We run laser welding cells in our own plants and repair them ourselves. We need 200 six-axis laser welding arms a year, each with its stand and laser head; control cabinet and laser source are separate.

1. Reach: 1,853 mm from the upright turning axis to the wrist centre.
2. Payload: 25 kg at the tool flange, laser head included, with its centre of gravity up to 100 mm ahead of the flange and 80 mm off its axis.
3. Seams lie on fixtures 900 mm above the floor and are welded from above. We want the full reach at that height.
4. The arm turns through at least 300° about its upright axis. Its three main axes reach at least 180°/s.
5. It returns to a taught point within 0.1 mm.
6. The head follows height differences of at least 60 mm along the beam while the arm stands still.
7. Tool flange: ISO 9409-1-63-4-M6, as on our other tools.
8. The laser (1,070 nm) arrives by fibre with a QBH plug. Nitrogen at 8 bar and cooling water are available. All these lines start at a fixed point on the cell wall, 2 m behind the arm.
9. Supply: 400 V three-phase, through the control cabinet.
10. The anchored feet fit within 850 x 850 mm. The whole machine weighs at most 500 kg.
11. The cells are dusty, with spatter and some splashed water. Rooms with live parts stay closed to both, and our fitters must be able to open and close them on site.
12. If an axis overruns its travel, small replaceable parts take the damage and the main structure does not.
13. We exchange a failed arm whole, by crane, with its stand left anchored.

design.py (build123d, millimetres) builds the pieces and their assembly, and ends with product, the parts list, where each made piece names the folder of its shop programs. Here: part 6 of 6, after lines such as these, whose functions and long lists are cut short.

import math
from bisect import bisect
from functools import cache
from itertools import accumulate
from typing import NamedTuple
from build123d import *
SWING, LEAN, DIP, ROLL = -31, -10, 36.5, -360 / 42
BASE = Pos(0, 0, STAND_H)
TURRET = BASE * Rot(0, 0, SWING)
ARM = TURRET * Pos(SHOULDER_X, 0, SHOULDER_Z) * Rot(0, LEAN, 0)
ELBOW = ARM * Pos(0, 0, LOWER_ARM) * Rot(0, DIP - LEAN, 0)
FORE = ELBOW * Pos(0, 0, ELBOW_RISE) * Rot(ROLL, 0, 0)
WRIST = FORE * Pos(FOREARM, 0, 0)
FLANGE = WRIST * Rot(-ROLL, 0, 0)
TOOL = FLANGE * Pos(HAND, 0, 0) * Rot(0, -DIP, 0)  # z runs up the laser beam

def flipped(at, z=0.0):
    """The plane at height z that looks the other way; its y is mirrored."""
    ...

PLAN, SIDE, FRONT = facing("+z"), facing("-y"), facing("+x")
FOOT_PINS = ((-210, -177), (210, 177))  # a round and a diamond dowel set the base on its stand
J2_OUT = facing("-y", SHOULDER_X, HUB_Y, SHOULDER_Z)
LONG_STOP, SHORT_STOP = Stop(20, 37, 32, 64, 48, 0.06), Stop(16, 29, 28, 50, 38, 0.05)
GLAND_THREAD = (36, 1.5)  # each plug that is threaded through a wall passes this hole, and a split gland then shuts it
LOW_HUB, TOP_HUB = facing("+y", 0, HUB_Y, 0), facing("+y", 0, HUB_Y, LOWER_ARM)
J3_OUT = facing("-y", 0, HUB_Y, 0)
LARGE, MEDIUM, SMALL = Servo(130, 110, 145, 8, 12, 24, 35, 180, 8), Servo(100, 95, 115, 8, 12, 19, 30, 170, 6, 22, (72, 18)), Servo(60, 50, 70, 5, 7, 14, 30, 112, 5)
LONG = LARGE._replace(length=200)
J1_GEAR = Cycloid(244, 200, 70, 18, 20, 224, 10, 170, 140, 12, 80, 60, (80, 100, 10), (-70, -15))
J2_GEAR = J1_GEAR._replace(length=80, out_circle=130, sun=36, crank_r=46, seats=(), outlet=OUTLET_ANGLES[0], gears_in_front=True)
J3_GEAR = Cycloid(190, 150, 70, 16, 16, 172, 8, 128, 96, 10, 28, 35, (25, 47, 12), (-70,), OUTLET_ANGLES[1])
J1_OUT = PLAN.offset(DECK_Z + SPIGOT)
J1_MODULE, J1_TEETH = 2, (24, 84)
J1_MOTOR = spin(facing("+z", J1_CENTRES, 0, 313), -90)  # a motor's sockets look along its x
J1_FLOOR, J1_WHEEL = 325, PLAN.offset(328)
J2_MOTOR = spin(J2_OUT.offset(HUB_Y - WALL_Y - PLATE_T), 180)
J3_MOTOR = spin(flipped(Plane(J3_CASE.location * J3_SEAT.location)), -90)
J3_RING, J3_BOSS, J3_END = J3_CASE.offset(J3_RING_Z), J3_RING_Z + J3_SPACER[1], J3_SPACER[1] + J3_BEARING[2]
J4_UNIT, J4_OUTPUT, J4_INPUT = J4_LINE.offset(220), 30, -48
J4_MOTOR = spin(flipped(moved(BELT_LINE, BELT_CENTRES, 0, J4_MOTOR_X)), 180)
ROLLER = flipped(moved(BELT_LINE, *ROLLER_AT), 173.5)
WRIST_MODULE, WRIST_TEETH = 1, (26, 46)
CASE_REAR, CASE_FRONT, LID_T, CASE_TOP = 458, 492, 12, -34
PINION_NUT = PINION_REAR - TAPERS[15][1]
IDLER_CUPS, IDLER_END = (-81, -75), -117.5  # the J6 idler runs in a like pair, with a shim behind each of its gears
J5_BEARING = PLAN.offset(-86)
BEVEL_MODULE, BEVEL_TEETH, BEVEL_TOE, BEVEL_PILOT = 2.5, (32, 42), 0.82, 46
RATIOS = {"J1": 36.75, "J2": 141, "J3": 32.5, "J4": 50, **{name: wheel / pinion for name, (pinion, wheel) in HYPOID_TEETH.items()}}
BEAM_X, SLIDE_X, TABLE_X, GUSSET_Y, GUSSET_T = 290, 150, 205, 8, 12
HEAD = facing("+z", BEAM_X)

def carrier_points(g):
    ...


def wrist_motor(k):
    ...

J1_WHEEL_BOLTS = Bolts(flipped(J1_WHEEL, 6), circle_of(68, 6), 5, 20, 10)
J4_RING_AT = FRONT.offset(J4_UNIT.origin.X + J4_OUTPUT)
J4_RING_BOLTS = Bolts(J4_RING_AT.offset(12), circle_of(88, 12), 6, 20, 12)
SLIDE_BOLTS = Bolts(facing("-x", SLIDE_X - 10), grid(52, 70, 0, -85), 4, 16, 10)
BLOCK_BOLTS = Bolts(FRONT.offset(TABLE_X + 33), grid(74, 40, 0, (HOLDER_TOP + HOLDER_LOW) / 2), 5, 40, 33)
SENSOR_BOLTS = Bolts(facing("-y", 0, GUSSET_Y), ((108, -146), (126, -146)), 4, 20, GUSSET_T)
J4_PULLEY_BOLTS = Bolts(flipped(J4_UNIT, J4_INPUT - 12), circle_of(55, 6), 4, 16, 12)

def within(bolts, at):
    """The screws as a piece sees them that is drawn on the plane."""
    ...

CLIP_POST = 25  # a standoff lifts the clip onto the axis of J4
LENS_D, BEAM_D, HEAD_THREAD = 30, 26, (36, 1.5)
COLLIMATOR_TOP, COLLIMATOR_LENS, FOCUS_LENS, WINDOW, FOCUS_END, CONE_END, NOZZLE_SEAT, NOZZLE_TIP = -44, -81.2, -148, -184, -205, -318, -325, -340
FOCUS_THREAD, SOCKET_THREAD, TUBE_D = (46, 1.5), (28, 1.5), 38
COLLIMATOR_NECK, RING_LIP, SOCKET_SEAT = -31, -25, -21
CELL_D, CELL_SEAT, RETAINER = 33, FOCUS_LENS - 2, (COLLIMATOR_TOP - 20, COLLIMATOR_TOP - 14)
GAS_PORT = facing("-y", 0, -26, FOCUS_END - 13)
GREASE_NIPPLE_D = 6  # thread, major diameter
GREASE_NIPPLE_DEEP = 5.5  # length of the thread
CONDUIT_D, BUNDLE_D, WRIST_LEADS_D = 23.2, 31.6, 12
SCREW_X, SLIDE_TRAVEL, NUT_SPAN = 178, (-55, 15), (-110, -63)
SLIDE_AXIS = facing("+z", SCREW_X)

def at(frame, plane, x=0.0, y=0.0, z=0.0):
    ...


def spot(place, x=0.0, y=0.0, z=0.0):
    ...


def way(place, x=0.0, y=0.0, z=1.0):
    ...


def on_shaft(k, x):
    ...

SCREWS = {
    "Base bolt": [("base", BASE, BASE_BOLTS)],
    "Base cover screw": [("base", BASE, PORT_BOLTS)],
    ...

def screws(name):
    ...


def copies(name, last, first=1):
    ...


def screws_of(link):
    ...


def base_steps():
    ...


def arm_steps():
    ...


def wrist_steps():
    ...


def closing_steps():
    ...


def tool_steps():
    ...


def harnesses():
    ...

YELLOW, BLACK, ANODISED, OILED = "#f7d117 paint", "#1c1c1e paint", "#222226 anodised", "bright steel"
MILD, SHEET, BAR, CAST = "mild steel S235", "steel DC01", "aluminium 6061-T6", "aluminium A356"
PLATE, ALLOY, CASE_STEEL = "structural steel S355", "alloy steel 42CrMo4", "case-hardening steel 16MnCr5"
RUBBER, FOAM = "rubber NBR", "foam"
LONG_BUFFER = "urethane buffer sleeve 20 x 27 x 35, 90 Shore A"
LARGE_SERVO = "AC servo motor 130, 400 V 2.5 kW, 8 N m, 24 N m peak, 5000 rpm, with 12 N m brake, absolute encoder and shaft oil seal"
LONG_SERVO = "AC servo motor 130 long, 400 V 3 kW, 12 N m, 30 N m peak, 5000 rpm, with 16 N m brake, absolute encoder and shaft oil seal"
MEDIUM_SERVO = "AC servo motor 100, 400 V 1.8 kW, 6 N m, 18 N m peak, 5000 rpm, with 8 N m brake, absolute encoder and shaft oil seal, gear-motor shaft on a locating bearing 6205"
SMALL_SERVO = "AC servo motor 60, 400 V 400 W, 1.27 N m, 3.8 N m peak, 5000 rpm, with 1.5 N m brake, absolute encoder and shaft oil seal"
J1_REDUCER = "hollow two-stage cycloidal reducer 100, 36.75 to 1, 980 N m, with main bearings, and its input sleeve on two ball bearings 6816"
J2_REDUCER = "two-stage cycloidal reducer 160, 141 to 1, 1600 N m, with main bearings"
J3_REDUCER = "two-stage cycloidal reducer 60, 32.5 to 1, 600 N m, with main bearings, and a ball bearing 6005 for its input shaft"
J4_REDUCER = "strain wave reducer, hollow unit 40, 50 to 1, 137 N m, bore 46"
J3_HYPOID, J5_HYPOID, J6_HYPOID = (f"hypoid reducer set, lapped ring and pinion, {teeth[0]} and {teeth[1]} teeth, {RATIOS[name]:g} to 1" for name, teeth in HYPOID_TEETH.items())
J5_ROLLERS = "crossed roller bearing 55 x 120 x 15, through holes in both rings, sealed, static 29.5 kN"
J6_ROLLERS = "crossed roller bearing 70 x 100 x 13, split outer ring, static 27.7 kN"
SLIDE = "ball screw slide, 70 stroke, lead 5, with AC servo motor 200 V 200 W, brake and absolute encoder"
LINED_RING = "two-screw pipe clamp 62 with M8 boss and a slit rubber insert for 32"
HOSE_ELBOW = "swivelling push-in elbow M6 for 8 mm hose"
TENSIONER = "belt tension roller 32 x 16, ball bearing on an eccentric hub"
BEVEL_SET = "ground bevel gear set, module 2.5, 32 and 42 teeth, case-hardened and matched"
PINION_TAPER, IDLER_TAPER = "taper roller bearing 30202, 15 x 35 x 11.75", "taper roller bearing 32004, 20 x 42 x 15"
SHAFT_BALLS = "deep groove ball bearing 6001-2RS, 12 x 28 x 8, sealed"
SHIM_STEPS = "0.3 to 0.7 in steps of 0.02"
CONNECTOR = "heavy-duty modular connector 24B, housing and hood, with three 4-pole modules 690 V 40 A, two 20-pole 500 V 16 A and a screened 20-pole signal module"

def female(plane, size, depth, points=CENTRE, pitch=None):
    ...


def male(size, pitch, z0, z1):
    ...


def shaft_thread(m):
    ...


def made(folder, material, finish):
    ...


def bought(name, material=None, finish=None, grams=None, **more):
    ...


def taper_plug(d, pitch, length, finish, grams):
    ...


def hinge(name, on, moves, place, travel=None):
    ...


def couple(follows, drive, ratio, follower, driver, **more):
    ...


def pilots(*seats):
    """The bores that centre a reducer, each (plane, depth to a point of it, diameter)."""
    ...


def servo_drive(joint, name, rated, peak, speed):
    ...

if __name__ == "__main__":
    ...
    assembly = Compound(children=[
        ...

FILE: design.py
        *screws("Block screw"),  # Block screw
        *screws("Holder screw"),  # Holder screw
        *screws("Valve screw"),  # Valve screw
        *screws("Head guard screw"),  # Head guard screw
    ])

    product = {
        "name": "Six-axis laser welding robot arm",
        "yearly": 200,
        "pieces": {
            "Stand top": made("stand_top", MILD, BLACK),
            "Stand leg": made("stand_leg", MILD, BLACK),
            "Stand rail": made("stand_rail", MILD, BLACK),
            "Stand foot": made("stand_foot", MILD, BLACK),
            "Base": made("base", "cast iron", BLACK),
            "Base cover": made("base_cover", CAST, BLACK),
            "Base cover gasket": made("base_cover_gasket", RUBBER, "black rubber"),
            "Base cap": made("base_cap", CAST, BLACK),
            "Base cap gasket": made("base_cap_gasket", RUBBER, "black rubber"),
            "Base dowel": bought("ISO2338 10x24"),
            "Base diamond pin": bought("diamond dowel pin 10 x 24, hardened and ground", "steel", "ground steel", 12),
            "Connector plate": made("connector_plate", MILD, BLACK),
            "Connector plate gasket": made("connector_plate_gasket", RUBBER, "black rubber"),
            "Axis tie bracket": made("axis_tie_bracket", PLATE, BLACK),
            "Base tie bracket": made("base_tie_bracket", PLATE, BLACK),
            "Encoder board": made("encoder_board", "FR4", "green plastic"),
            "Board standoff": bought("hexagon standoff M3 x 8, male and female", "brass", "brass", 2, threads=female(PLAN, 3, 6) + male(3, 0.5, -8, -12)),
            "Base socket": bought(CONNECTOR, "aluminium", "grey paint", 380),
            "Base plug": bought(CONNECTOR, "aluminium", "grey paint", 620),
            "Battery box": bought("panel battery box with four AA cells, 6 V, and a resettable fuse 0.1 A, encoder backup", "PA6", "black plastic", 170),
            "Air inlet": bought("screw-in bulkhead union M14 x 1 for 6 mm hose", "brass", "brass", 60, threads=male(14, 1, 0, -8)),
            "Base washer": bought("ISO7089 M20"),
            "Earth lock washer": bought("toothed lock washer 8.4, form A, under the earth lug", "steel", "zinc steel", 0.7),
            "Long stop pin": made("long_stop_pin", ALLOY, "blackened steel"),
            "J1 stop dog": made("j1_stop_dog", ALLOY, "blackened steel"),
            "Stop pin screw": bought("ISO4026 M8x20 with thread lock"),
            "J1 stop buffer": bought(LONG_BUFFER, "TPU", "black rubber", 12),
            "Grease plug": taper_plug(8, 1, 8, "blackened steel", 2.5),
            "Blanking plug": taper_plug(8, 1, 8, "blackened steel", 2.5),
            "Elbow plug": taper_plug(16, 1.5, 10, "blackened steel", 13),
            "J1 motor stator": bought(LARGE_SERVO, "steel", "black paint", 5600),
            "J1 motor rotor": bought(LARGE_SERVO, "steel", "bright steel", 2300, threads=shaft_thread(LARGE)),
            "J1 motor brake": bought(LARGE_SERVO, "steel", "black paint", 1500),
            "J1 motor encoder": bought(LARGE_SERVO, "PBT-GF30", "red plastic", 300),
            "J1 pinion": made("j1_pinion", CASE_STEEL, OILED),
            "J1 pinion washer": bought("shaft end washer 8.4 x 32 x 3", "steel", "blackened steel", 18),
            "J1 centre gear": made("j1_centre_gear", CASE_STEEL, OILED),
            "J1 reducer case": bought(J1_REDUCER, "alloy steel", "blackened steel", 7300),
            "J1 reducer carrier": bought(J1_REDUCER, "alloy steel", "grey steel", 5100, threads=female(PLAN, 12, 24, carrier_points(J1_GEAR))),
            "J1 reducer disc": bought(J1_REDUCER, "bearing steel", "bright steel", 1750),
            "J1 reducer crankshaft": bought(J1_REDUCER, "alloy steel", "bright steel", 190),
            "J1 reducer input sleeve": bought(J1_REDUCER, "alloy steel", "bright steel", 1750, threads=female(within(J1_WHEEL_BOLTS, J1_OUT).at.offset(-10), 5, 13, J1_WHEEL_BOLTS.points)),
            "J1 input bearing outer ring": bought(J1_REDUCER, "bearing steel", "ground steel", 90),
            "J1 input bearing inner ring": bought(J1_REDUCER, "bearing steel", "ground steel", 60),
            "J1 shaft seal": bought("rotary shaft seal 50 x 72 x 8, type A, nbr", "rubber", "black rubber", 36),
            "J1 guard tube": made("j1_guard_tube", ALLOY, OILED),
            "Turret": made("turret", CAST, YELLOW),
            "Turret cover": made("turret_cover", CAST, "#ecd060 paint"),
            "Turret cover gasket": made("turret_cover_gasket", RUBBER, "black rubber"),
            "Turret skirt seal": made("turret_skirt_seal", FOAM, "black rubber"),
            "Eye bolt": bought("lifting eye bolt M12, DIN 580", "steel", "zinc steel", 170, threads=male(12, 1.75, 0, -20)),
            "Hoist ring": bought("swivelling hoist ring M12 x 18, 400 kg in every direction", "steel", "zinc steel", 180, threads=male(12, 1.75, 0, -18)),
            "J2 grease plug": bought("screw plug M10 x 1 with sealing collar", "steel", "blackened steel", 14, threads=male(10, 1, 0, -8)),
            "Conduit gland": bought("split gland M36 x 1.5, IP54, with a slit sealing insert for 23 conduit", "PA6", "black plastic", 24, threads=male(*GLAND_THREAD, 0, -10)),
            "J2 reducer case": bought(J2_REDUCER, "alloy steel", "blackened steel", 7950),
            "J2 reducer carrier": bought(J2_REDUCER, "alloy steel", "grey steel", 6650),
            "J2 reducer disc": bought(J2_REDUCER, "bearing steel", "bright steel", 2460),
            "J2 reducer crankshaft": bought(J2_REDUCER, "alloy steel", "bright steel", 280),
            "J2 reducer input gear": bought(J2_REDUCER, "alloy steel", "bright steel", 610),
            "J2 motor flange": made("j2_motor_flange", BAR, "aluminium"),
            "J2 motor stator": bought(LONG_SERVO, "steel", "black paint", 6500),
            "J2 motor rotor": bought(LONG_SERVO, "steel", "bright steel", 2800, threads=shaft_thread(LONG)),
            "J2 motor brake": bought(LONG_SERVO, "steel", "black paint", 1700),
            "J2 motor encoder": bought(LONG_SERVO, "PBT-GF30", "red plastic", 300),
            "Lower arm": made("lower_arm", CAST, YELLOW),
            "J2 sealing cap": bought("sealing cap VK 100 x 10, nbr on steel", "rubber", "black rubber", 85),
            "J3 sealing cap": bought("sealing cap VK 72 x 9, nbr on steel", "rubber", "black rubber", 45),
            "Short stop pin": made("short_stop_pin", ALLOY, "blackened steel"),
            "J2 stop buffer": bought(LONG_BUFFER, "TPU", "black rubber", 12),
            "Arm stop buffer": bought("urethane buffer sleeve 16 x 27 x 27, 90 Shore A", "TPU", "black rubber", 12),
            "Long tie bracket": made("long_tie_bracket", PLATE, BLACK),
            "Wide tie bracket": made("wide_tie_bracket", PLATE, BLACK),
            "Short tie bracket": made("short_tie_bracket", PLATE, BLACK),
            "Elbow": made("elbow", CAST, YELLOW),
            "J3 reducer case": bought(J3_REDUCER, "alloy steel", "blackened steel", 3750),
            "J3 reducer carrier": bought(J3_REDUCER, "alloy steel", "grey steel", 3500),
            "J3 reducer disc": bought(J3_REDUCER, "bearing steel", "bright steel", 1190),
            "J3 reducer crankshaft": bought(J3_REDUCER, "alloy steel", "bright steel", 140),
            "J3 reducer input shaft": bought(J3_REDUCER, "alloy steel", "bright steel", 370, threads=female(PLAN.offset(J3_END - 0.5), 6, 16)),
            "J3 ring gear": bought(J3_HYPOID, "alloy steel", "bright steel", 610),
            "J3 input bearing outer ring": bought(J3_REDUCER, "bearing steel", "ground steel", 52),
            "J3 input bearing inner ring": bought(J3_REDUCER, "bearing steel", "ground steel", 28),
            "J3 gear shim": bought(f"arbor shim 19 x 28 with keyway, {SHIM_STEPS}", "steel", "bright steel", 1.2),
            "J3 spacer": made("j3_spacer", MILD, OILED),
            "J3 shaft bearing outer ring": bought("BEARING 6203"),
            "J3 shaft bearing inner ring": bought("BEARING 6203"),
            "J3 bearing shim": bought(f"shim ring 33 x 40, {SHIM_STEPS}", "steel", "bright steel", 1.5),
            "Gear end washer": bought("shaft end washer 6.4 x 26 x 3", "steel", "blackened steel", 12),
            "J3 hypoid pinion": bought(J3_HYPOID, "alloy steel", "bright steel", 230),
            "J3 gear case": made("j3_gear_case", CAST, YELLOW),
            "J3 dowel": bought("ISO2338 6x12"),
            "J3 diamond pin": bought("diamond dowel pin 6 x 12, hardened and ground", "steel", "ground steel", 2.3),
            "J3 motor stator": bought(MEDIUM_SERVO, "steel", "black paint", 3200),
            "J3 motor rotor": bought(MEDIUM_SERVO, "steel", "bright steel", 1350, threads=shaft_thread(MEDIUM)),
            "J3 motor brake": bought(MEDIUM_SERVO, "steel", "black paint", 900),
            "J3 motor encoder": bought(MEDIUM_SERVO, "PBT-GF30", "#d8d2c0 plastic", 200),
            "J4 motor stator": bought(SMALL_SERVO, "steel", "black paint", 850),
            "J4 motor rotor": bought(SMALL_SERVO, "steel", "bright steel", 330, threads=shaft_thread(SMALL)),
            "J4 motor brake": bought(SMALL_SERVO, "steel", "black paint", 380),
            "J4 motor encoder": bought(SMALL_SERVO, "PBT-GF30", "black plastic", 90),
            "J4 motor pulley": bought("timing pulley HTD 5M, 36 teeth, one flange, keyed bore 14", "aluminium", "aluminium", 125),
            "J4 reducer pulley": bought("timing pulley HTD 5M, 50 teeth, one flange, bolt-on, bore 45", "aluminium", "aluminium", 175),
            "J4 belt": bought("timing belt HTD 5M, 15 wide, 640 long", "rubber", "black rubber", 38),
            "Tension roller hub": bought(TENSIONER, "steel", "zinc steel", 50),
            "Tension roller": bought(TENSIONER, "steel", "bright steel", 50),
            "J4 reducer housing": bought(J4_REDUCER, "alloy steel", "grey steel", 5236),
            "J4 reducer output": bought(J4_REDUCER, "bearing steel", "bright steel", 1540, threads=female(PLAN.offset(J4_OUTPUT), 6, 9, J4_RING_BOLTS.points)),
            "J4 wave generator": bought(J4_REDUCER, "alloy steel", "bright steel", 660, threads=female(flipped(PLAN, J4_INPUT), 4, 4.5, J4_PULLEY_BOLTS.points)),
            "J4 output ring": made("j4_output_ring", BAR, ANODISED),
            "J4 diamond pin": bought("diamond dowel pin 6 x 16, hardened and ground", "steel", "ground steel", 3),
            "J4 guard tube": made("j4_guard_tube", "acetal (POM)", "white plastic"),
            "Belt cover": made("belt_cover", SHEET, BLACK),
            "Air outlet": bought("short screw-in bulkhead union M14 x 1 for 6 mm hose", "brass", "nickel", 35, threads=male(14, 1, 0, -8)),
            "Belt cover gasket": made("belt_cover_gasket", RUBBER, "black rubber"),
            "Elbow gland": bought(f"split gland M36 x 1.5, IP54, with a slit sealing insert for {WRIST_LEADS_D:g} sleeve", "PA6", "black plastic", 34, threads=male(*GLAND_THREAD, 0, -10)),
            "Hanger bracket": made("hanger_bracket", PLATE, "#5c5426 paint"),
            "Hanger link": made("hanger_link", ALLOY, "zinc steel"),
            "Hanger nut": bought("ISO4032 M8 with thread lock"),
            "Pipe clamp": bought(LINED_RING, "steel", "zinc steel", 108),
            "Pipe clamp liner": bought(LINED_RING, "rubber EPDM", "black rubber", 58),
            "Pipe clamp nut": bought("ISO4032 M6"),
            "Conduit saddle": bought("two-hole saddle clamp for 23 conduit", "steel", "blackened steel", 33),
            "Forearm": made("forearm", CAST, YELLOW),
            "Access plug": taper_plug(16, 1.5, 10, YELLOW, 13),
            "Forearm cover": made("forearm_cover", CAST, YELLOW),
            "Forearm cover gasket": made("forearm_cover_gasket", RUBBER, "black rubber"),
            "Wrist gear case": made("wrist_gear_case", BAR, "aluminium"),
            "Wrist gear lid": made("wrist_gear_lid", BAR, "aluminium"),
            "Lid dowel": bought("ISO2338 5x16"),
            "Lid diamond pin": bought("diamond dowel pin 5 x 16, hardened and ground", "steel", "ground steel", 2),
            "Foot dowel": bought("ISO2338 5x16"),
            "Foot diamond pin": bought("diamond dowel pin 5 x 16, hardened and ground", "steel", "ground steel", 2),
            "Clip standoff": bought("hexagon standoff M5 x 25, male and female", "brass", "brass", 11, threads=female(PLAN, 5, 10) + male(5, 0.8, -CLIP_POST, -CLIP_POST - 8)),
            "Cable clip": bought("cushioned P-clip 7", "steel", "zinc steel", 8),
            "J5 motor stator": bought(SMALL_SERVO, "steel", "black paint", 850),
            "J5 motor rotor": bought(SMALL_SERVO, "steel", "bright steel", 330, threads=shaft_thread(SMALL)),
            "J5 motor brake": bought(SMALL_SERVO, "steel", "black paint", 380),
            "J5 motor encoder": bought(SMALL_SERVO, "PBT-GF30", "red plastic", 90),
            "J6 motor stator": bought(SMALL_SERVO, "steel", "black paint", 850),
            "J6 motor rotor": bought(SMALL_SERVO, "steel", "bright steel", 330, threads=shaft_thread(SMALL)),
            "J6 motor brake": bought(SMALL_SERVO, "steel", "black paint", 380),
            "J6 motor encoder": bought(SMALL_SERVO, "PBT-GF30", "red plastic", 90),
            "Wrist pinion": made("wrist_pinion", CASE_STEEL, OILED),
            "Wrist gear": made("wrist_gear", CASE_STEEL, OILED),
            "Wrist drive shaft": made("wrist_drive_shaft", ALLOY, OILED),
            "Shaft key": bought("parallel key 4 x 4 x 12, DIN 6885 A", "steel", "bright steel", 1.4),
            "Motor shaft washer": bought("shaft end washer 5.3 x 20 x 2", "steel", "blackened steel", 5),
            "Drive shaft washer": bought("shaft end washer 5.3 x 16 x 2", "steel", "blackened steel", 3),
            "Shim ring": bought("shim ring 12 x 17 x 1", "steel", "bright steel", 1),
            "Shaft bearing outer ring": bought(SHAFT_BALLS, "bearing steel", "ground steel", 15),
            "Shaft bearing inner ring": bought(SHAFT_BALLS, "bearing steel", "ground steel", 7),
            "Shaft coupling": bought("backlash-free bellows coupling 32 x 40, 10 N m, clamp hubs, bores 12", "aluminium", "aluminium", 70),
            "J5 hypoid pinion": bought(J5_HYPOID, "alloy steel", "bright steel", 215, threads=male(15, 1, PINION_NUT + 1, PINION_NUT - 8)),
            "J6 hypoid pinion": bought(J6_HYPOID, "alloy steel", "bright steel", 220, threads=male(15, 1, PINION_NUT + 1, PINION_NUT - 8)),
            "Pinion bearing outer ring": bought(PINION_TAPER, "bearing steel", "ground steel", 21),
            "Pinion bearing inner ring": bought(PINION_TAPER, "bearing steel", "ground steel", 32),
            "Pinion nut": bought("slotted lock nut KM2, M15 x 1, with thread lock", "steel", "bright steel", 10, threads=female(PLAN.offset(5), 15, 5, pitch=1)),
            "Bearing sleeve": made("bearing_sleeve", MILD, OILED),
            "Seal sleeve": made("seal_sleeve", BAR, "aluminium"),
            "Pinion seal": bought("rotary shaft seal 12 x 24 x 7, type A, fkm", "rubber", "black rubber", 5),
            "Pinion shim": bought(f"shim ring 31 x 35, {SHIM_STEPS}", "steel", "bright steel", 0.8),
            "Wrist neck": made("wrist_neck", CAST, BLACK),
            "Neck dowel": bought("ISO2338 6x16"),
            "Neck diamond pin": bought("diamond dowel pin 6 x 16, hardened and ground", "steel", "ground steel", 3),
            "Neck cover": made("neck_cover", BAR, ANODISED),
            "J5 bearing outer ring": bought(J5_ROLLERS, "bearing steel", "ground steel", 631),
            "J5 bearing inner ring": bought(J5_ROLLERS, "bearing steel", "ground steel", 365),
            "J5 ring gear": bought(J5_HYPOID, "alloy steel", "bright steel", 250),
            "J5 hub": made("j5_hub", ALLOY, "blackened steel"),
            "Tilt body": made("tilt_body", CAST, BLACK),
            "Grease nipple": bought("grease nipple M6, DIN 71412 A, straight", "zinc steel", "brass", 3.1, threads=male(GREASE_NIPPLE_D, 1, -GREASE_NIPPLE_DEEP, 0)),
            "Idler bearing outer ring": bought(IDLER_TAPER, "bearing steel", "ground steel", 35),
            "Idler bearing inner ring": bought(IDLER_TAPER, "bearing steel", "ground steel", 62),
            "Idler spacer": bought("spacer ring 20 x 26 x 6, ground to the bearings' preload", "steel", "bright steel", 10),
            "Idler shim": bought(f"shim ring 20 x 28, {SHIM_STEPS}", "steel", "bright steel", 1.2),
            "Bevel pinion": bought(BEVEL_SET, "alloy steel", "ground steel", 740, threads=female(flipped(PLAN, IDLER_END), 6, 16)),
            "J6 ring gear": bought(J6_HYPOID, "alloy steel", "bright steel", 330),
            "Bevel gear": bought(BEVEL_SET, "alloy steel", "ground steel", 910),
            "Bevel gear shim": bought(f"shim ring 66 x 78, {SHIM_STEPS}", "steel", "bright steel", 5.3),
            "J6 housing": made("j6_housing", BAR, ANODISED),
            "J6 seal cap": made("j6_seal_cap", BAR, ANODISED),
            "J6 bearing outer ring": bought(J6_ROLLERS, "bearing steel", "ground steel", 200),
            "J6 bearing inner ring": bought(J6_ROLLERS, "bearing steel", "ground steel", 150),
            "J6 shaft seal": bought("rotary shaft seal 80 x 100 x 10, type A, nbr", "rubber", "black rubber", 62),
            "J6 sleeve seal": bought("rotary shaft seal 45 x 58 x 7, type A, nbr", "rubber", "black rubber", 16),
            "Tool flange": made("tool_flange", ALLOY, OILED),
            "Flange dowel": bought("diamond dowel pin 6 x 16, hardened and ground", "steel", "ground steel", 3),
            "Tool adapter": made("tool_adapter", BAR, "anodised aluminium"),
            "Tool gusset": made("tool_gusset", BAR, "anodised aluminium"),
            "Slide plate": made("slide_plate", BAR, "anodised aluminium"),
            "Cable ring": made("cable_ring", BAR, ANODISED),
            "Gap sensor": bought("capacitive gap sensor amplifier, 24 V 2 W", "aluminium", "black paint", 520, threads=female(SENSOR_BOLTS.at.offset(-GUSSET_T), 4, 11, SENSOR_BOLTS.points)),
            "Slide body": bought(SLIDE, "aluminium", "aluminium", 950, threads=female(SLIDE_BOLTS.at.offset(-10), 4, 9, SLIDE_BOLTS.points)),
            "Slide end sensor": bought(SLIDE, "PBT-GF30", "black plastic", 6),
            "Slide coupling housing": bought(SLIDE, "aluminium", ANODISED, 210),
            "Slide motor flange": bought(SLIDE, "aluminium", "aluminium", 140),
            "Slide motor stator": bought(SLIDE, "steel", "black paint", 950),
            "Slide motor rotor": bought(SLIDE, "steel", "bright steel", 330),
            "Slide carriage": bought(SLIDE, "steel", "bright steel", 700, threads=female(FRONT.offset(TABLE_X), 5, 8.9, BLOCK_BOLTS.points)),
            "Cooling block": made("cooling_block", BAR, "anodised aluminium"),
            "Water elbow": bought(HOSE_ELBOW, "stainless steel", "stainless steel", 18, threads=male(6, 1, 0, -6)),
            "Water plug": bought("taper screw plug DIN906 M8x1, stainless, hexagon socket 4", "stainless steel 304", "stainless steel", 2.5, threads=male(8, 1, 0, -8)),
            "Head holder": made("head_holder", BAR, "anodised aluminium"),
            "Head guard": made("head_guard", BAR, ANODISED),
            "Head lock screw": bought("knurled thumb screw M5 x 8, with collar, head 20 x 11.5", "steel", "blackened steel", 15, threads=male(5, 0.8, 0, -8)),
            "Collimator": made("collimator", BAR, "anodised aluminium"),
            "Focus body": made("focus_body", BAR, "anodised aluminium"),
            "Sensor cone": made("sensor_cone", BAR, "nickel"),
            "Nozzle": made("nozzle", "copper", "copper"),
            "Collimating lens": bought("fused silica lens 30, f 75, coated for 1070 nm", "glass", "clear", 11),
            "Focusing lens": bought("fused silica lens 30, f 200, coated for 1070 nm", "glass", "clear", 10),
            "Protective window": bought("fused silica window 30 x 3", "glass", "clear", 5),
            "Lens O-ring": bought("ORING 26x2"),
            "Fibre socket": bought("QBH fibre receiver, water-cooled", "stainless steel", "stainless steel", 420, threads=male(*SOCKET_THREAD, SOCKET_SEAT, SOCKET_SEAT - 10)),
            "Focus tube": made("focus_tube", BAR, "anodised aluminium"),
            "Focus ring": made("focus_ring", BAR, "anodised aluminium"),
            "Focus lock screw": bought("ISO4026 M4x12"),
            "Lens retainer": bought("lens retaining ring M36 x 1.5", "aluminium", ANODISED, 12, threads=male(*HEAD_THREAD, *RETAINER[::-1])),
            "Lens cell": made("lens_cell", "stainless steel 303", "stainless steel"),
            "Centring screw": bought("ISO4026 M4x16"),
            "Ceramic ring": bought("ceramic nozzle holder M12 x 1.5 to M8 x 1, with a contact to the nozzle", "ceramic", "white plastic", 8, threads=male(12, 1.5, CONE_END, CONE_END + 8) + female(flipped(PLAN, NOZZLE_SEAT), 8, 8, pitch=1)),
            "Gas elbow": bought(HOSE_ELBOW, "stainless steel", "stainless steel", 18, threads=male(6, 1, 0, -6)),
            "Gas valve": bought("in-line needle valve, 10 bar, push-in ends for 12 and 8 mm hose", "PBT-GF30", "black plastic", 45),
            **{name: bought(f"ISO4762 M{sets[0][2].size}x{sets[0][2].length}" + " with thread lock" * (name != "Earth screw"))
               | {"finish": "zinc steel" if name in ("Earth screw", "Pipe clamp screw") else "blackened steel"} for name, sets in SCREWS.items()},
        },
        "bodies": {
            "base": ["Stand top-1", *copies("Stand leg", 4), *copies("Stand rail", 8), *copies("Stand foot", 4), "Base-1", "Base cover-1", "Connector plate-1",
                "Base tie bracket-1", "Encoder board-1", *copies("Board standoff", 4), "Base socket-1", "Base plug-1", "Battery box-1", "Air inlet-1",
                *copies("Base washer", 4), "Earth lock washer-1", "Long stop pin-1", "J1 stop buffer-1", "Grease plug-1", "J1 motor stator-1",
                "J1 motor brake-1", "J1 motor encoder-1", "J1 reducer case-1", "J1 shaft seal-1", "Base cover gasket-1", "Base cap-1", "Base cap gasket-1",
                "Connector plate gasket-1", "Base dowel-1", "Base diamond pin-1", "Axis tie bracket-1", "Stop pin screw-1", *copies("Hoist ring", 2), *screws_of("base")],
            "turret": ["Grease plug-2", "Turret cover gasket-1", "Turret skirt seal-1", "J1 stop dog-1", *copies("J1 input bearing outer ring", 2),
                "J1 reducer carrier-1", *copies("J1 reducer disc", 2), *copies("J1 reducer crankshaft", 3), "J1 guard tube-1",
                "Turret-1", "Turret cover-1", "Eye bolt-1", "J2 grease plug-1", "Conduit gland-1", "J2 reducer case-1", "J2 motor flange-1", "J2 motor stator-1",
                "J2 motor brake-1", "J2 motor encoder-1", "Long tie bracket-1", "Short tie bracket-1", *screws_of("turret")],
            "elbow": ["Grease plug-5", *copies("Short tie bracket", 4, 3), "Conduit saddle-1", "Elbow plug-1", "Blanking plug-1", "Elbow-1", "J3 reducer case-1", "J3 gear case-1", "J3 dowel-1",
                "J3 diamond pin-1", "J3 motor stator-1", "J3 motor brake-1", "J3 motor encoder-1", "J4 motor stator-1", "J4 motor brake-1", "J4 motor encoder-1",
                "J4 belt-1", "Tension roller hub-1", "J4 reducer housing-1", "Belt cover-1", "Belt cover gasket-1", "Air outlet-1", "Elbow gland-1", "Hanger bracket-1",
                "J3 shaft bearing outer ring-1", "J3 bearing shim-1", "Hanger link-1", *copies("Hanger nut", 2), "Pipe clamp-1", "Pipe clamp liner-1",
                *copies("Pipe clamp nut", 2), *screws_of("elbow")],
            "forearm": [*copies("Grease plug", 7, 6), "J4 reducer output-1", "J4 output ring-1", "J4 guard tube-1", "Forearm-1", "Forearm cover-1",
                "Wrist gear case-1", "Wrist gear lid-1", "Lid dowel-1", "Lid diamond pin-1", "Cable clip-1", "J5 motor stator-1", "J5 motor brake-1",
                "J5 motor encoder-1", "J6 motor stator-1", "J6 motor brake-1", "J6 motor encoder-1", *copies("Shaft bearing outer ring", 4),
                *copies("J4 diamond pin", 2), *copies("Access plug", 2), "Foot dowel-1", "Foot diamond pin-1", *copies("Pinion bearing outer ring", 4), *copies("Seal sleeve", 2),
                *copies("Bearing sleeve", 2), *copies("Pinion seal", 2), *copies("Pinion shim", 4), "Wrist neck-1", "Neck dowel-1", "Neck diamond pin-1", "Neck cover-1",
                "J5 bearing outer ring-1", "Forearm cover gasket-1", "Clip standoff-1", *screws_of("forearm")],
            "J1 rotor": ["J1 motor rotor-1", "J1 pinion-1", "J1 pinion washer-1", *screws_of("J1 rotor")],
            "J1 input": ["J1 centre gear-1", "J1 reducer input sleeve-1", *copies("J1 input bearing inner ring", 2), *screws_of("J1 input")],
            "lower arm": ["J2 reducer carrier-1", *copies("J2 reducer disc", 2), *copies("J2 reducer crankshaft", 3), "Lower arm-1", "Wide tie bracket-1",
                "Short tie bracket-2", "J3 reducer carrier-1", *copies("J3 reducer disc", 2), *copies("J3 reducer crankshaft", 3), "J3 input bearing outer ring-1",
                "J2 sealing cap-1", "J3 sealing cap-1", "Long stop pin-2", "J2 stop buffer-1", "Short stop pin-1", "Arm stop buffer-1", *copies("Grease plug", 4, 3), *screws_of("lower arm")],
            "J2 rotor": ["J2 reducer input gear-1", "J2 motor rotor-1", *screws_of("J2 rotor")],
            "J3 input": ["J3 reducer input shaft-1", "J3 ring gear-1", "J3 gear shim-1", "J3 spacer-1", "J3 input bearing inner ring-1", "J3 shaft bearing inner ring-1",
                "Gear end washer-1", *screws_of("J3 input")],
            "J3 rotor": ["J3 hypoid pinion-1", "J3 gear shim-2", "J3 motor rotor-1", *screws_of("J3 rotor")],
            "J4 rotor": ["J4 motor rotor-1", "J4 motor pulley-1", "Motor shaft washer-1", *screws_of("J4 rotor")],
            "J4 input": ["J4 reducer pulley-1", "J4 wave generator-1", *screws_of("J4 input")],
            "J4 roller": ["Tension roller-1", *screws_of("J4 roller")],
            "J5 rotor": ["J5 motor rotor-1", "Wrist pinion-1", "Motor shaft washer-2", *screws_of("J5 rotor")],
            "J6 rotor": ["J6 motor rotor-1", "Wrist pinion-2", "Motor shaft washer-3", *screws_of("J6 rotor")],
            "J5 shaft": ["Wrist gear-1", "Wrist drive shaft-1", "Shaft key-1", "Drive shaft washer-1", *copies("Shim ring", 2), "Shaft coupling-1",
                *copies("Shaft bearing inner ring", 2), *copies("Pinion bearing inner ring", 2), "J5 hypoid pinion-1", "Pinion nut-1", *screws_of("J5 shaft")],
            "J6 shaft": ["Wrist gear-2", "Wrist drive shaft-2", "Shaft key-2", "Drive shaft washer-2", *copies("Shim ring", 4, 3), "Shaft coupling-2",
                *copies("Shaft bearing inner ring", 4, 3), *copies("Pinion bearing inner ring", 4, 3), "J6 hypoid pinion-1", "Pinion nut-2", *screws_of("J6 shaft")],
            "J6 idler": ["Gear end washer-2", *copies("Idler bearing inner ring", 2), "Idler spacer-1", "Bevel pinion-1", *copies("Idler shim", 2), "J6 ring gear-1",
                *screws_of("J6 idler")],
            "hand": ["J5 bearing inner ring-1", "J5 ring gear-1", "J5 hub-1", "Tilt body-1", "Blanking plug-2", *copies("Idler bearing outer ring", 2), "J6 housing-1",
                "J6 seal cap-1", "J6 bearing outer ring-1", "J6 shaft seal-1", "J6 sleeve seal-1", "Grease nipple-1", *screws_of("hand")],
            "flange": ["Bevel gear-1", "Bevel gear shim-1", "J6 bearing inner ring-1", "Tool flange-1", "Flange dowel-1", "Tool adapter-1", "Tool gusset-1", "Slide plate-1",
                "Cable ring-1", "Gap sensor-1", "Slide body-1", *copies("Slide end sensor", 2), "Slide coupling housing-1", "Slide motor flange-1", "Slide motor stator-1", *screws_of("flange")],
            "slide rotor": ["Slide motor rotor-1", *screws_of("slide rotor")],
            "head": ["Slide carriage-1", "Cooling block-1", *copies("Water elbow", 2), "Water plug-1", "Gas valve-1",
                "Head holder-1", "Collimator-1", "Focus body-1", "Sensor cone-1", "Nozzle-1", "Collimating lens-1", "Focusing lens-1",
                "Protective window-1", *copies("Lens O-ring", 3), "Fibre socket-1", "Ceramic ring-1", "Gas elbow-1", "Head guard-1", *copies("Head lock screw", 2),
                "Focus tube-1", "Focus ring-1", "Focus lock screw-1", "Lens retainer-1", "Lens cell-1", *copies("Centring screw", 4), *screws_of("head")],
        },
        "joins": [
            *[[f"Stand leg-{k}", other, "weld"] for k in range(1, 5) for other in (f"Stand foot-{k}", "Stand top-1")],  # MIG fillet welds
            *[[f"Stand rail-{k + 1}", f"Stand leg-{(k + end) % 4 + 1}", "weld"] for k in range(8) for end in (0, 1)],
            ["J1 shaft seal-1", "Base-1", "press"], ["J6 shaft seal-1", "J6 seal cap-1", "press"], ["J6 sleeve seal-1", "Tilt body-1", "press"],
            ["Flange dowel-1", "Tool flange-1", "press"],
            *[[f"{name} {pin}-1", seat, "press"] for name, seat in (("Base", "Stand top-1"), ("J3", "Elbow-1"), ("Lid", "Wrist gear case-1"), ("Neck", "Forearm-1")) for pin in ("dowel", "diamond pin")],
            *[[copy, "Lower arm-1", "press"] for copy in ("Long stop pin-2", "Short stop pin-1", "J2 sealing cap-1", "J3 sealing cap-1")],
            ["J1 stop buffer-1", "Long stop pin-1", "press"], ["J2 stop buffer-1", "Long stop pin-2", "press"], ["Arm stop buffer-1", "Short stop pin-1", "press"],
            # The gaskets and the closed-cell skirt seal are cut from self-adhesive sheet: they stay on their upright and overhead faces while the covers are off.
            *[[f"{cover} gasket-1", f"{seat}-1", "glue"] for cover, seat in (("Base cover", "Base"), ("Base cap", "Base cover"), ("Connector plate", "Base"),
                                                                             ("Turret cover", "Turret"), ("Belt cover", "Elbow"), ("Forearm cover", "Forearm"))],
            ["Turret skirt seal-1", "Turret-1", "glue"],
            *[[copy, "J4 output ring-1", "press"] for copy in copies("J4 diamond pin", 2)],
            ["Foot dowel-1", "Forearm-1", "press"], ["Foot diamond pin-1", "Wrist gear lid-1", "press"],
            *[[f"Pinion seal-{k}", f"Seal sleeve-{k}", "press"] for k in (1, 2)],
            *[[f"Shaft coupling-{k}", shaft, "clamp"] for k, joint in ((1, "J5"), (2, "J6")) for shaft in (f"Wrist drive shaft-{k}", f"{joint} hypoid pinion-1")],
        ],

        # They are the arm's own. Those of J1 to J3 lie between its stops; J4 to J6 have none yet, and only the controller limits them. As with any long tool, the cell's zone limit keeps the laser head off the forearm,
        # which it could reach with J5 past 105 while J6 turns.
        "joints": [
            hinge("J1", "base", "turret", at(BASE, J1_OUT), [-170 - SWING, 170 - SWING]),
            hinge("J2", "turret", "lower arm", at(ARM, LOW_HUB), [-90 - LEAN, 150 - LEAN]),
            hinge("J3", "lower arm", "elbow", at(ARM, TOP_HUB), [-268, 35]),
            hinge("J4", "elbow", "forearm", at(FORE, J4_RING_AT), [-200, 200]),
            hinge("J5", "forearm", "hand", at(WRIST, J5_BEARING), [-145, 145]),
            hinge("J6", "hand", "flange", at(FLANGE, FRONT, z=70), [-270, 270]),
            {"name": "height", "type": "slide", "on": "flange", "moves": "head", "at": spot(TOOL, SCREW_X, 0, -86), "axis": way(TOOL), "range": list(SLIDE_TRAVEL)},
            hinge("J1 input", "base", "J1 input", at(BASE, J1_WHEEL)),
            hinge("J1 rotor", "base", "J1 rotor", at(BASE, J1_MOTOR)),
            hinge("J2 rotor", "turret", "J2 rotor", at(TURRET, J2_MOTOR)),
            hinge("J3 input", "elbow", "J3 input", at(ELBOW, J3_RING)),
            hinge("J3 rotor", "elbow", "J3 rotor", at(ELBOW, J3_MOTOR)),
            hinge("J4 input", "elbow", "J4 input", at(ELBOW, J4_UNIT)),
            hinge("J4 rotor", "elbow", "J4 rotor", at(ELBOW, flipped(J4_MOTOR))),
            hinge("J4 roller", "elbow", "J4 roller", at(ELBOW, flipped(ROLLER, 10))),
            *[hinge(f"{joint} shaft", "forearm", f"{joint} shaft", on_shaft(k, CASE_FRONT)) for k, joint in enumerate(("J5", "J6"))],
            *[hinge(f"{joint} rotor", "forearm", f"{joint} rotor", at(FORE, wrist_motor(k))) for k, joint in enumerate(("J5", "J6"))],
            hinge("J6 idler", "hand", "J6 idler", at(WRIST, J5_BEARING)),
            hinge("slide rotor", "flange", "slide rotor", at(TOOL, SLIDE_AXIS)),
        ],
        "stops": [{"joint": "height", "at": end, "between": ["Slide carriage-1", "Slide body-1"]} for end in SLIDE_TRAVEL],
        "couples": [
            couple("J1 input", "J1", RATIOS["J1"], "J1 reducer input sleeve-1", "J1 reducer crankshaft-1", unit=True),
            couple("J1 rotor", "J1 input", -J1_TEETH[1] / J1_TEETH[0], "J1 pinion-1", "J1 centre gear-1"),
            couple("J2 rotor", "J2", -RATIOS["J2"], "J2 reducer input gear-1", "J2 reducer crankshaft-1", unit=True),
            couple("J3 input", "J3", -RATIOS["J3"], "J3 reducer input shaft-1", "J3 reducer crankshaft-1", unit=True),
            couple("J3 rotor", "J3 input", RATIOS["J3 hypoid"], "J3 hypoid pinion-1", "J3 ring gear-1", unit=True),
            couple("J4 input", "J4", -RATIOS["J4"], "J4 wave generator-1", "J4 reducer output-1", unit=True),
            {"follows": "J4 rotor", "drive": "J4 input", "between": ["J4 motor pulley-1", "J4 reducer pulley-1"], "belt": "J4 belt-1"},
            {"follows": "J4 roller", "drive": "J4 input", "between": ["Tension roller-1", "J4 reducer pulley-1"], "belt": "J4 belt-1", "crossed": True},  # it runs on the belt's back
            couple("J5 shaft", "J5", RATIOS["J5"], "J5 hypoid pinion-1", "J5 ring gear-1", unit=True),
            couple("J5 rotor", "J5 shaft", -WRIST_TEETH[1] / WRIST_TEETH[0], "Wrist pinion-1", "Wrist gear-1"),
            couple("J6 idler", "J6", BEVEL_TEETH[1] / BEVEL_TEETH[0], "Bevel pinion-1", "Bevel gear-1"),
            couple("J6 shaft", "J6 idler", RATIOS["J6"], "J6 hypoid pinion-1", "J6 ring gear-1", unit=True),  # J5 turns the idler too, and the controller makes up for it
            couple("J6 rotor", "J6 shaft", -WRIST_TEETH[1] / WRIST_TEETH[0], "Wrist pinion-2", "Wrist gear-2"),
            couple("slide rotor", "height", -360 / 5, "Slide motor rotor-1", "Slide carriage-1", unit=True),
        ],
        "drives": [
            servo_drive("J1", "J1", 870, 2400, 205), servo_drive("J2", "J2", 1470, 3600, 205), servo_drive("J3", "J3", 580, 1500, 260),
            servo_drive("J4", "J4", 66, 195, 415), servo_drive("J5", "J5", 60, 175, 415), {**servo_drive("J6", "J6", 32, 95, 880), "with": "J5"},
            servo_drive("height", "Slide", 250, 700, 100),
        ],
        "tools": [{"on": "Tool flange-1", "at": spot(TOOL), "payload_kg": 25}],  # the rating at the flange: slide and head take under 8 kg of it
        "tolerances": {
            "Stand top": {"general": "ISO 2768-mK", "datums": [[0, 0, 0]],  # the seat, faced after welding
                          "features": [{"at": [x, y, -6], "d": 10, "size": "H7", "position": 0.15} for x, y in FOOT_PINS]},
            "Base": pilots((J1_OUT, 50, J1_GEAR.pilot)),
            "Turret": pilots((J1_OUT, 0.8, J1_GEAR.carrier), (J2_OUT, 50, J2_GEAR.pilot)),
            "Lower arm": pilots((LOW_HUB, -0.8, J2_GEAR.carrier), (TOP_HUB, -0.8, J3_GEAR.carrier)),
            "Elbow": pilots((J3_OUT, 45, J3_GEAR.pilot)),
            **{name: {"general": "ISO 2768-mK", "features": [{"at": [0, 0, -pin.seat / 2], "d": pin.shank + pin.over, "size": "js7", "ra": 0.8}]}
               for name, pin in (("Long stop pin", LONG_STOP), ("Short stop pin", SHORT_STOP))},
        },
        "harnesses": harnesses(),
        "order": [*base_steps(), *arm_steps(), *wrist_steps(), *closing_steps(), *tool_steps()],
        "show": [
            {"move": {"J1": 45, "J2": 28, "J3": -22, "J4": 0, "J5": 0, "J6": 0}, "seconds": 1.4},
            {"move": {"height": -40}, "seconds": 0.5},
            {"move": {"J1": 28, "J2": 33, "J3": -30, "J4": 28, "J5": 30, "J6": -45}, "seconds": 1.3},
            {"move": {"J1": 12, "J2": 30, "J3": -27, "J4": -28, "J5": -30, "J6": 45}, "seconds": 1.6},
            {"move": {"height": 0}, "seconds": 0.5},
            {"move": {"J1": 0, "J2": 0, "J3": 0, "J4": 0, "J5": 0, "J6": 0}, "seconds": 1.2},
        ],
        "stands": False,
        "mounted": copies("Stand foot", 4),
        "spec": {"grams": 447000, "volts": 400, "watts": 1000,
                 "flows": [{"of": "nitrogen", "bar": 8, "in": spot(at(at(TOOL, HEAD), GAS_PORT), 0, 20, 15), "out": spot(at(TOOL, HEAD), 0, 0, NOZZLE_TIP + 1), "bore": 1.5}]},
    }
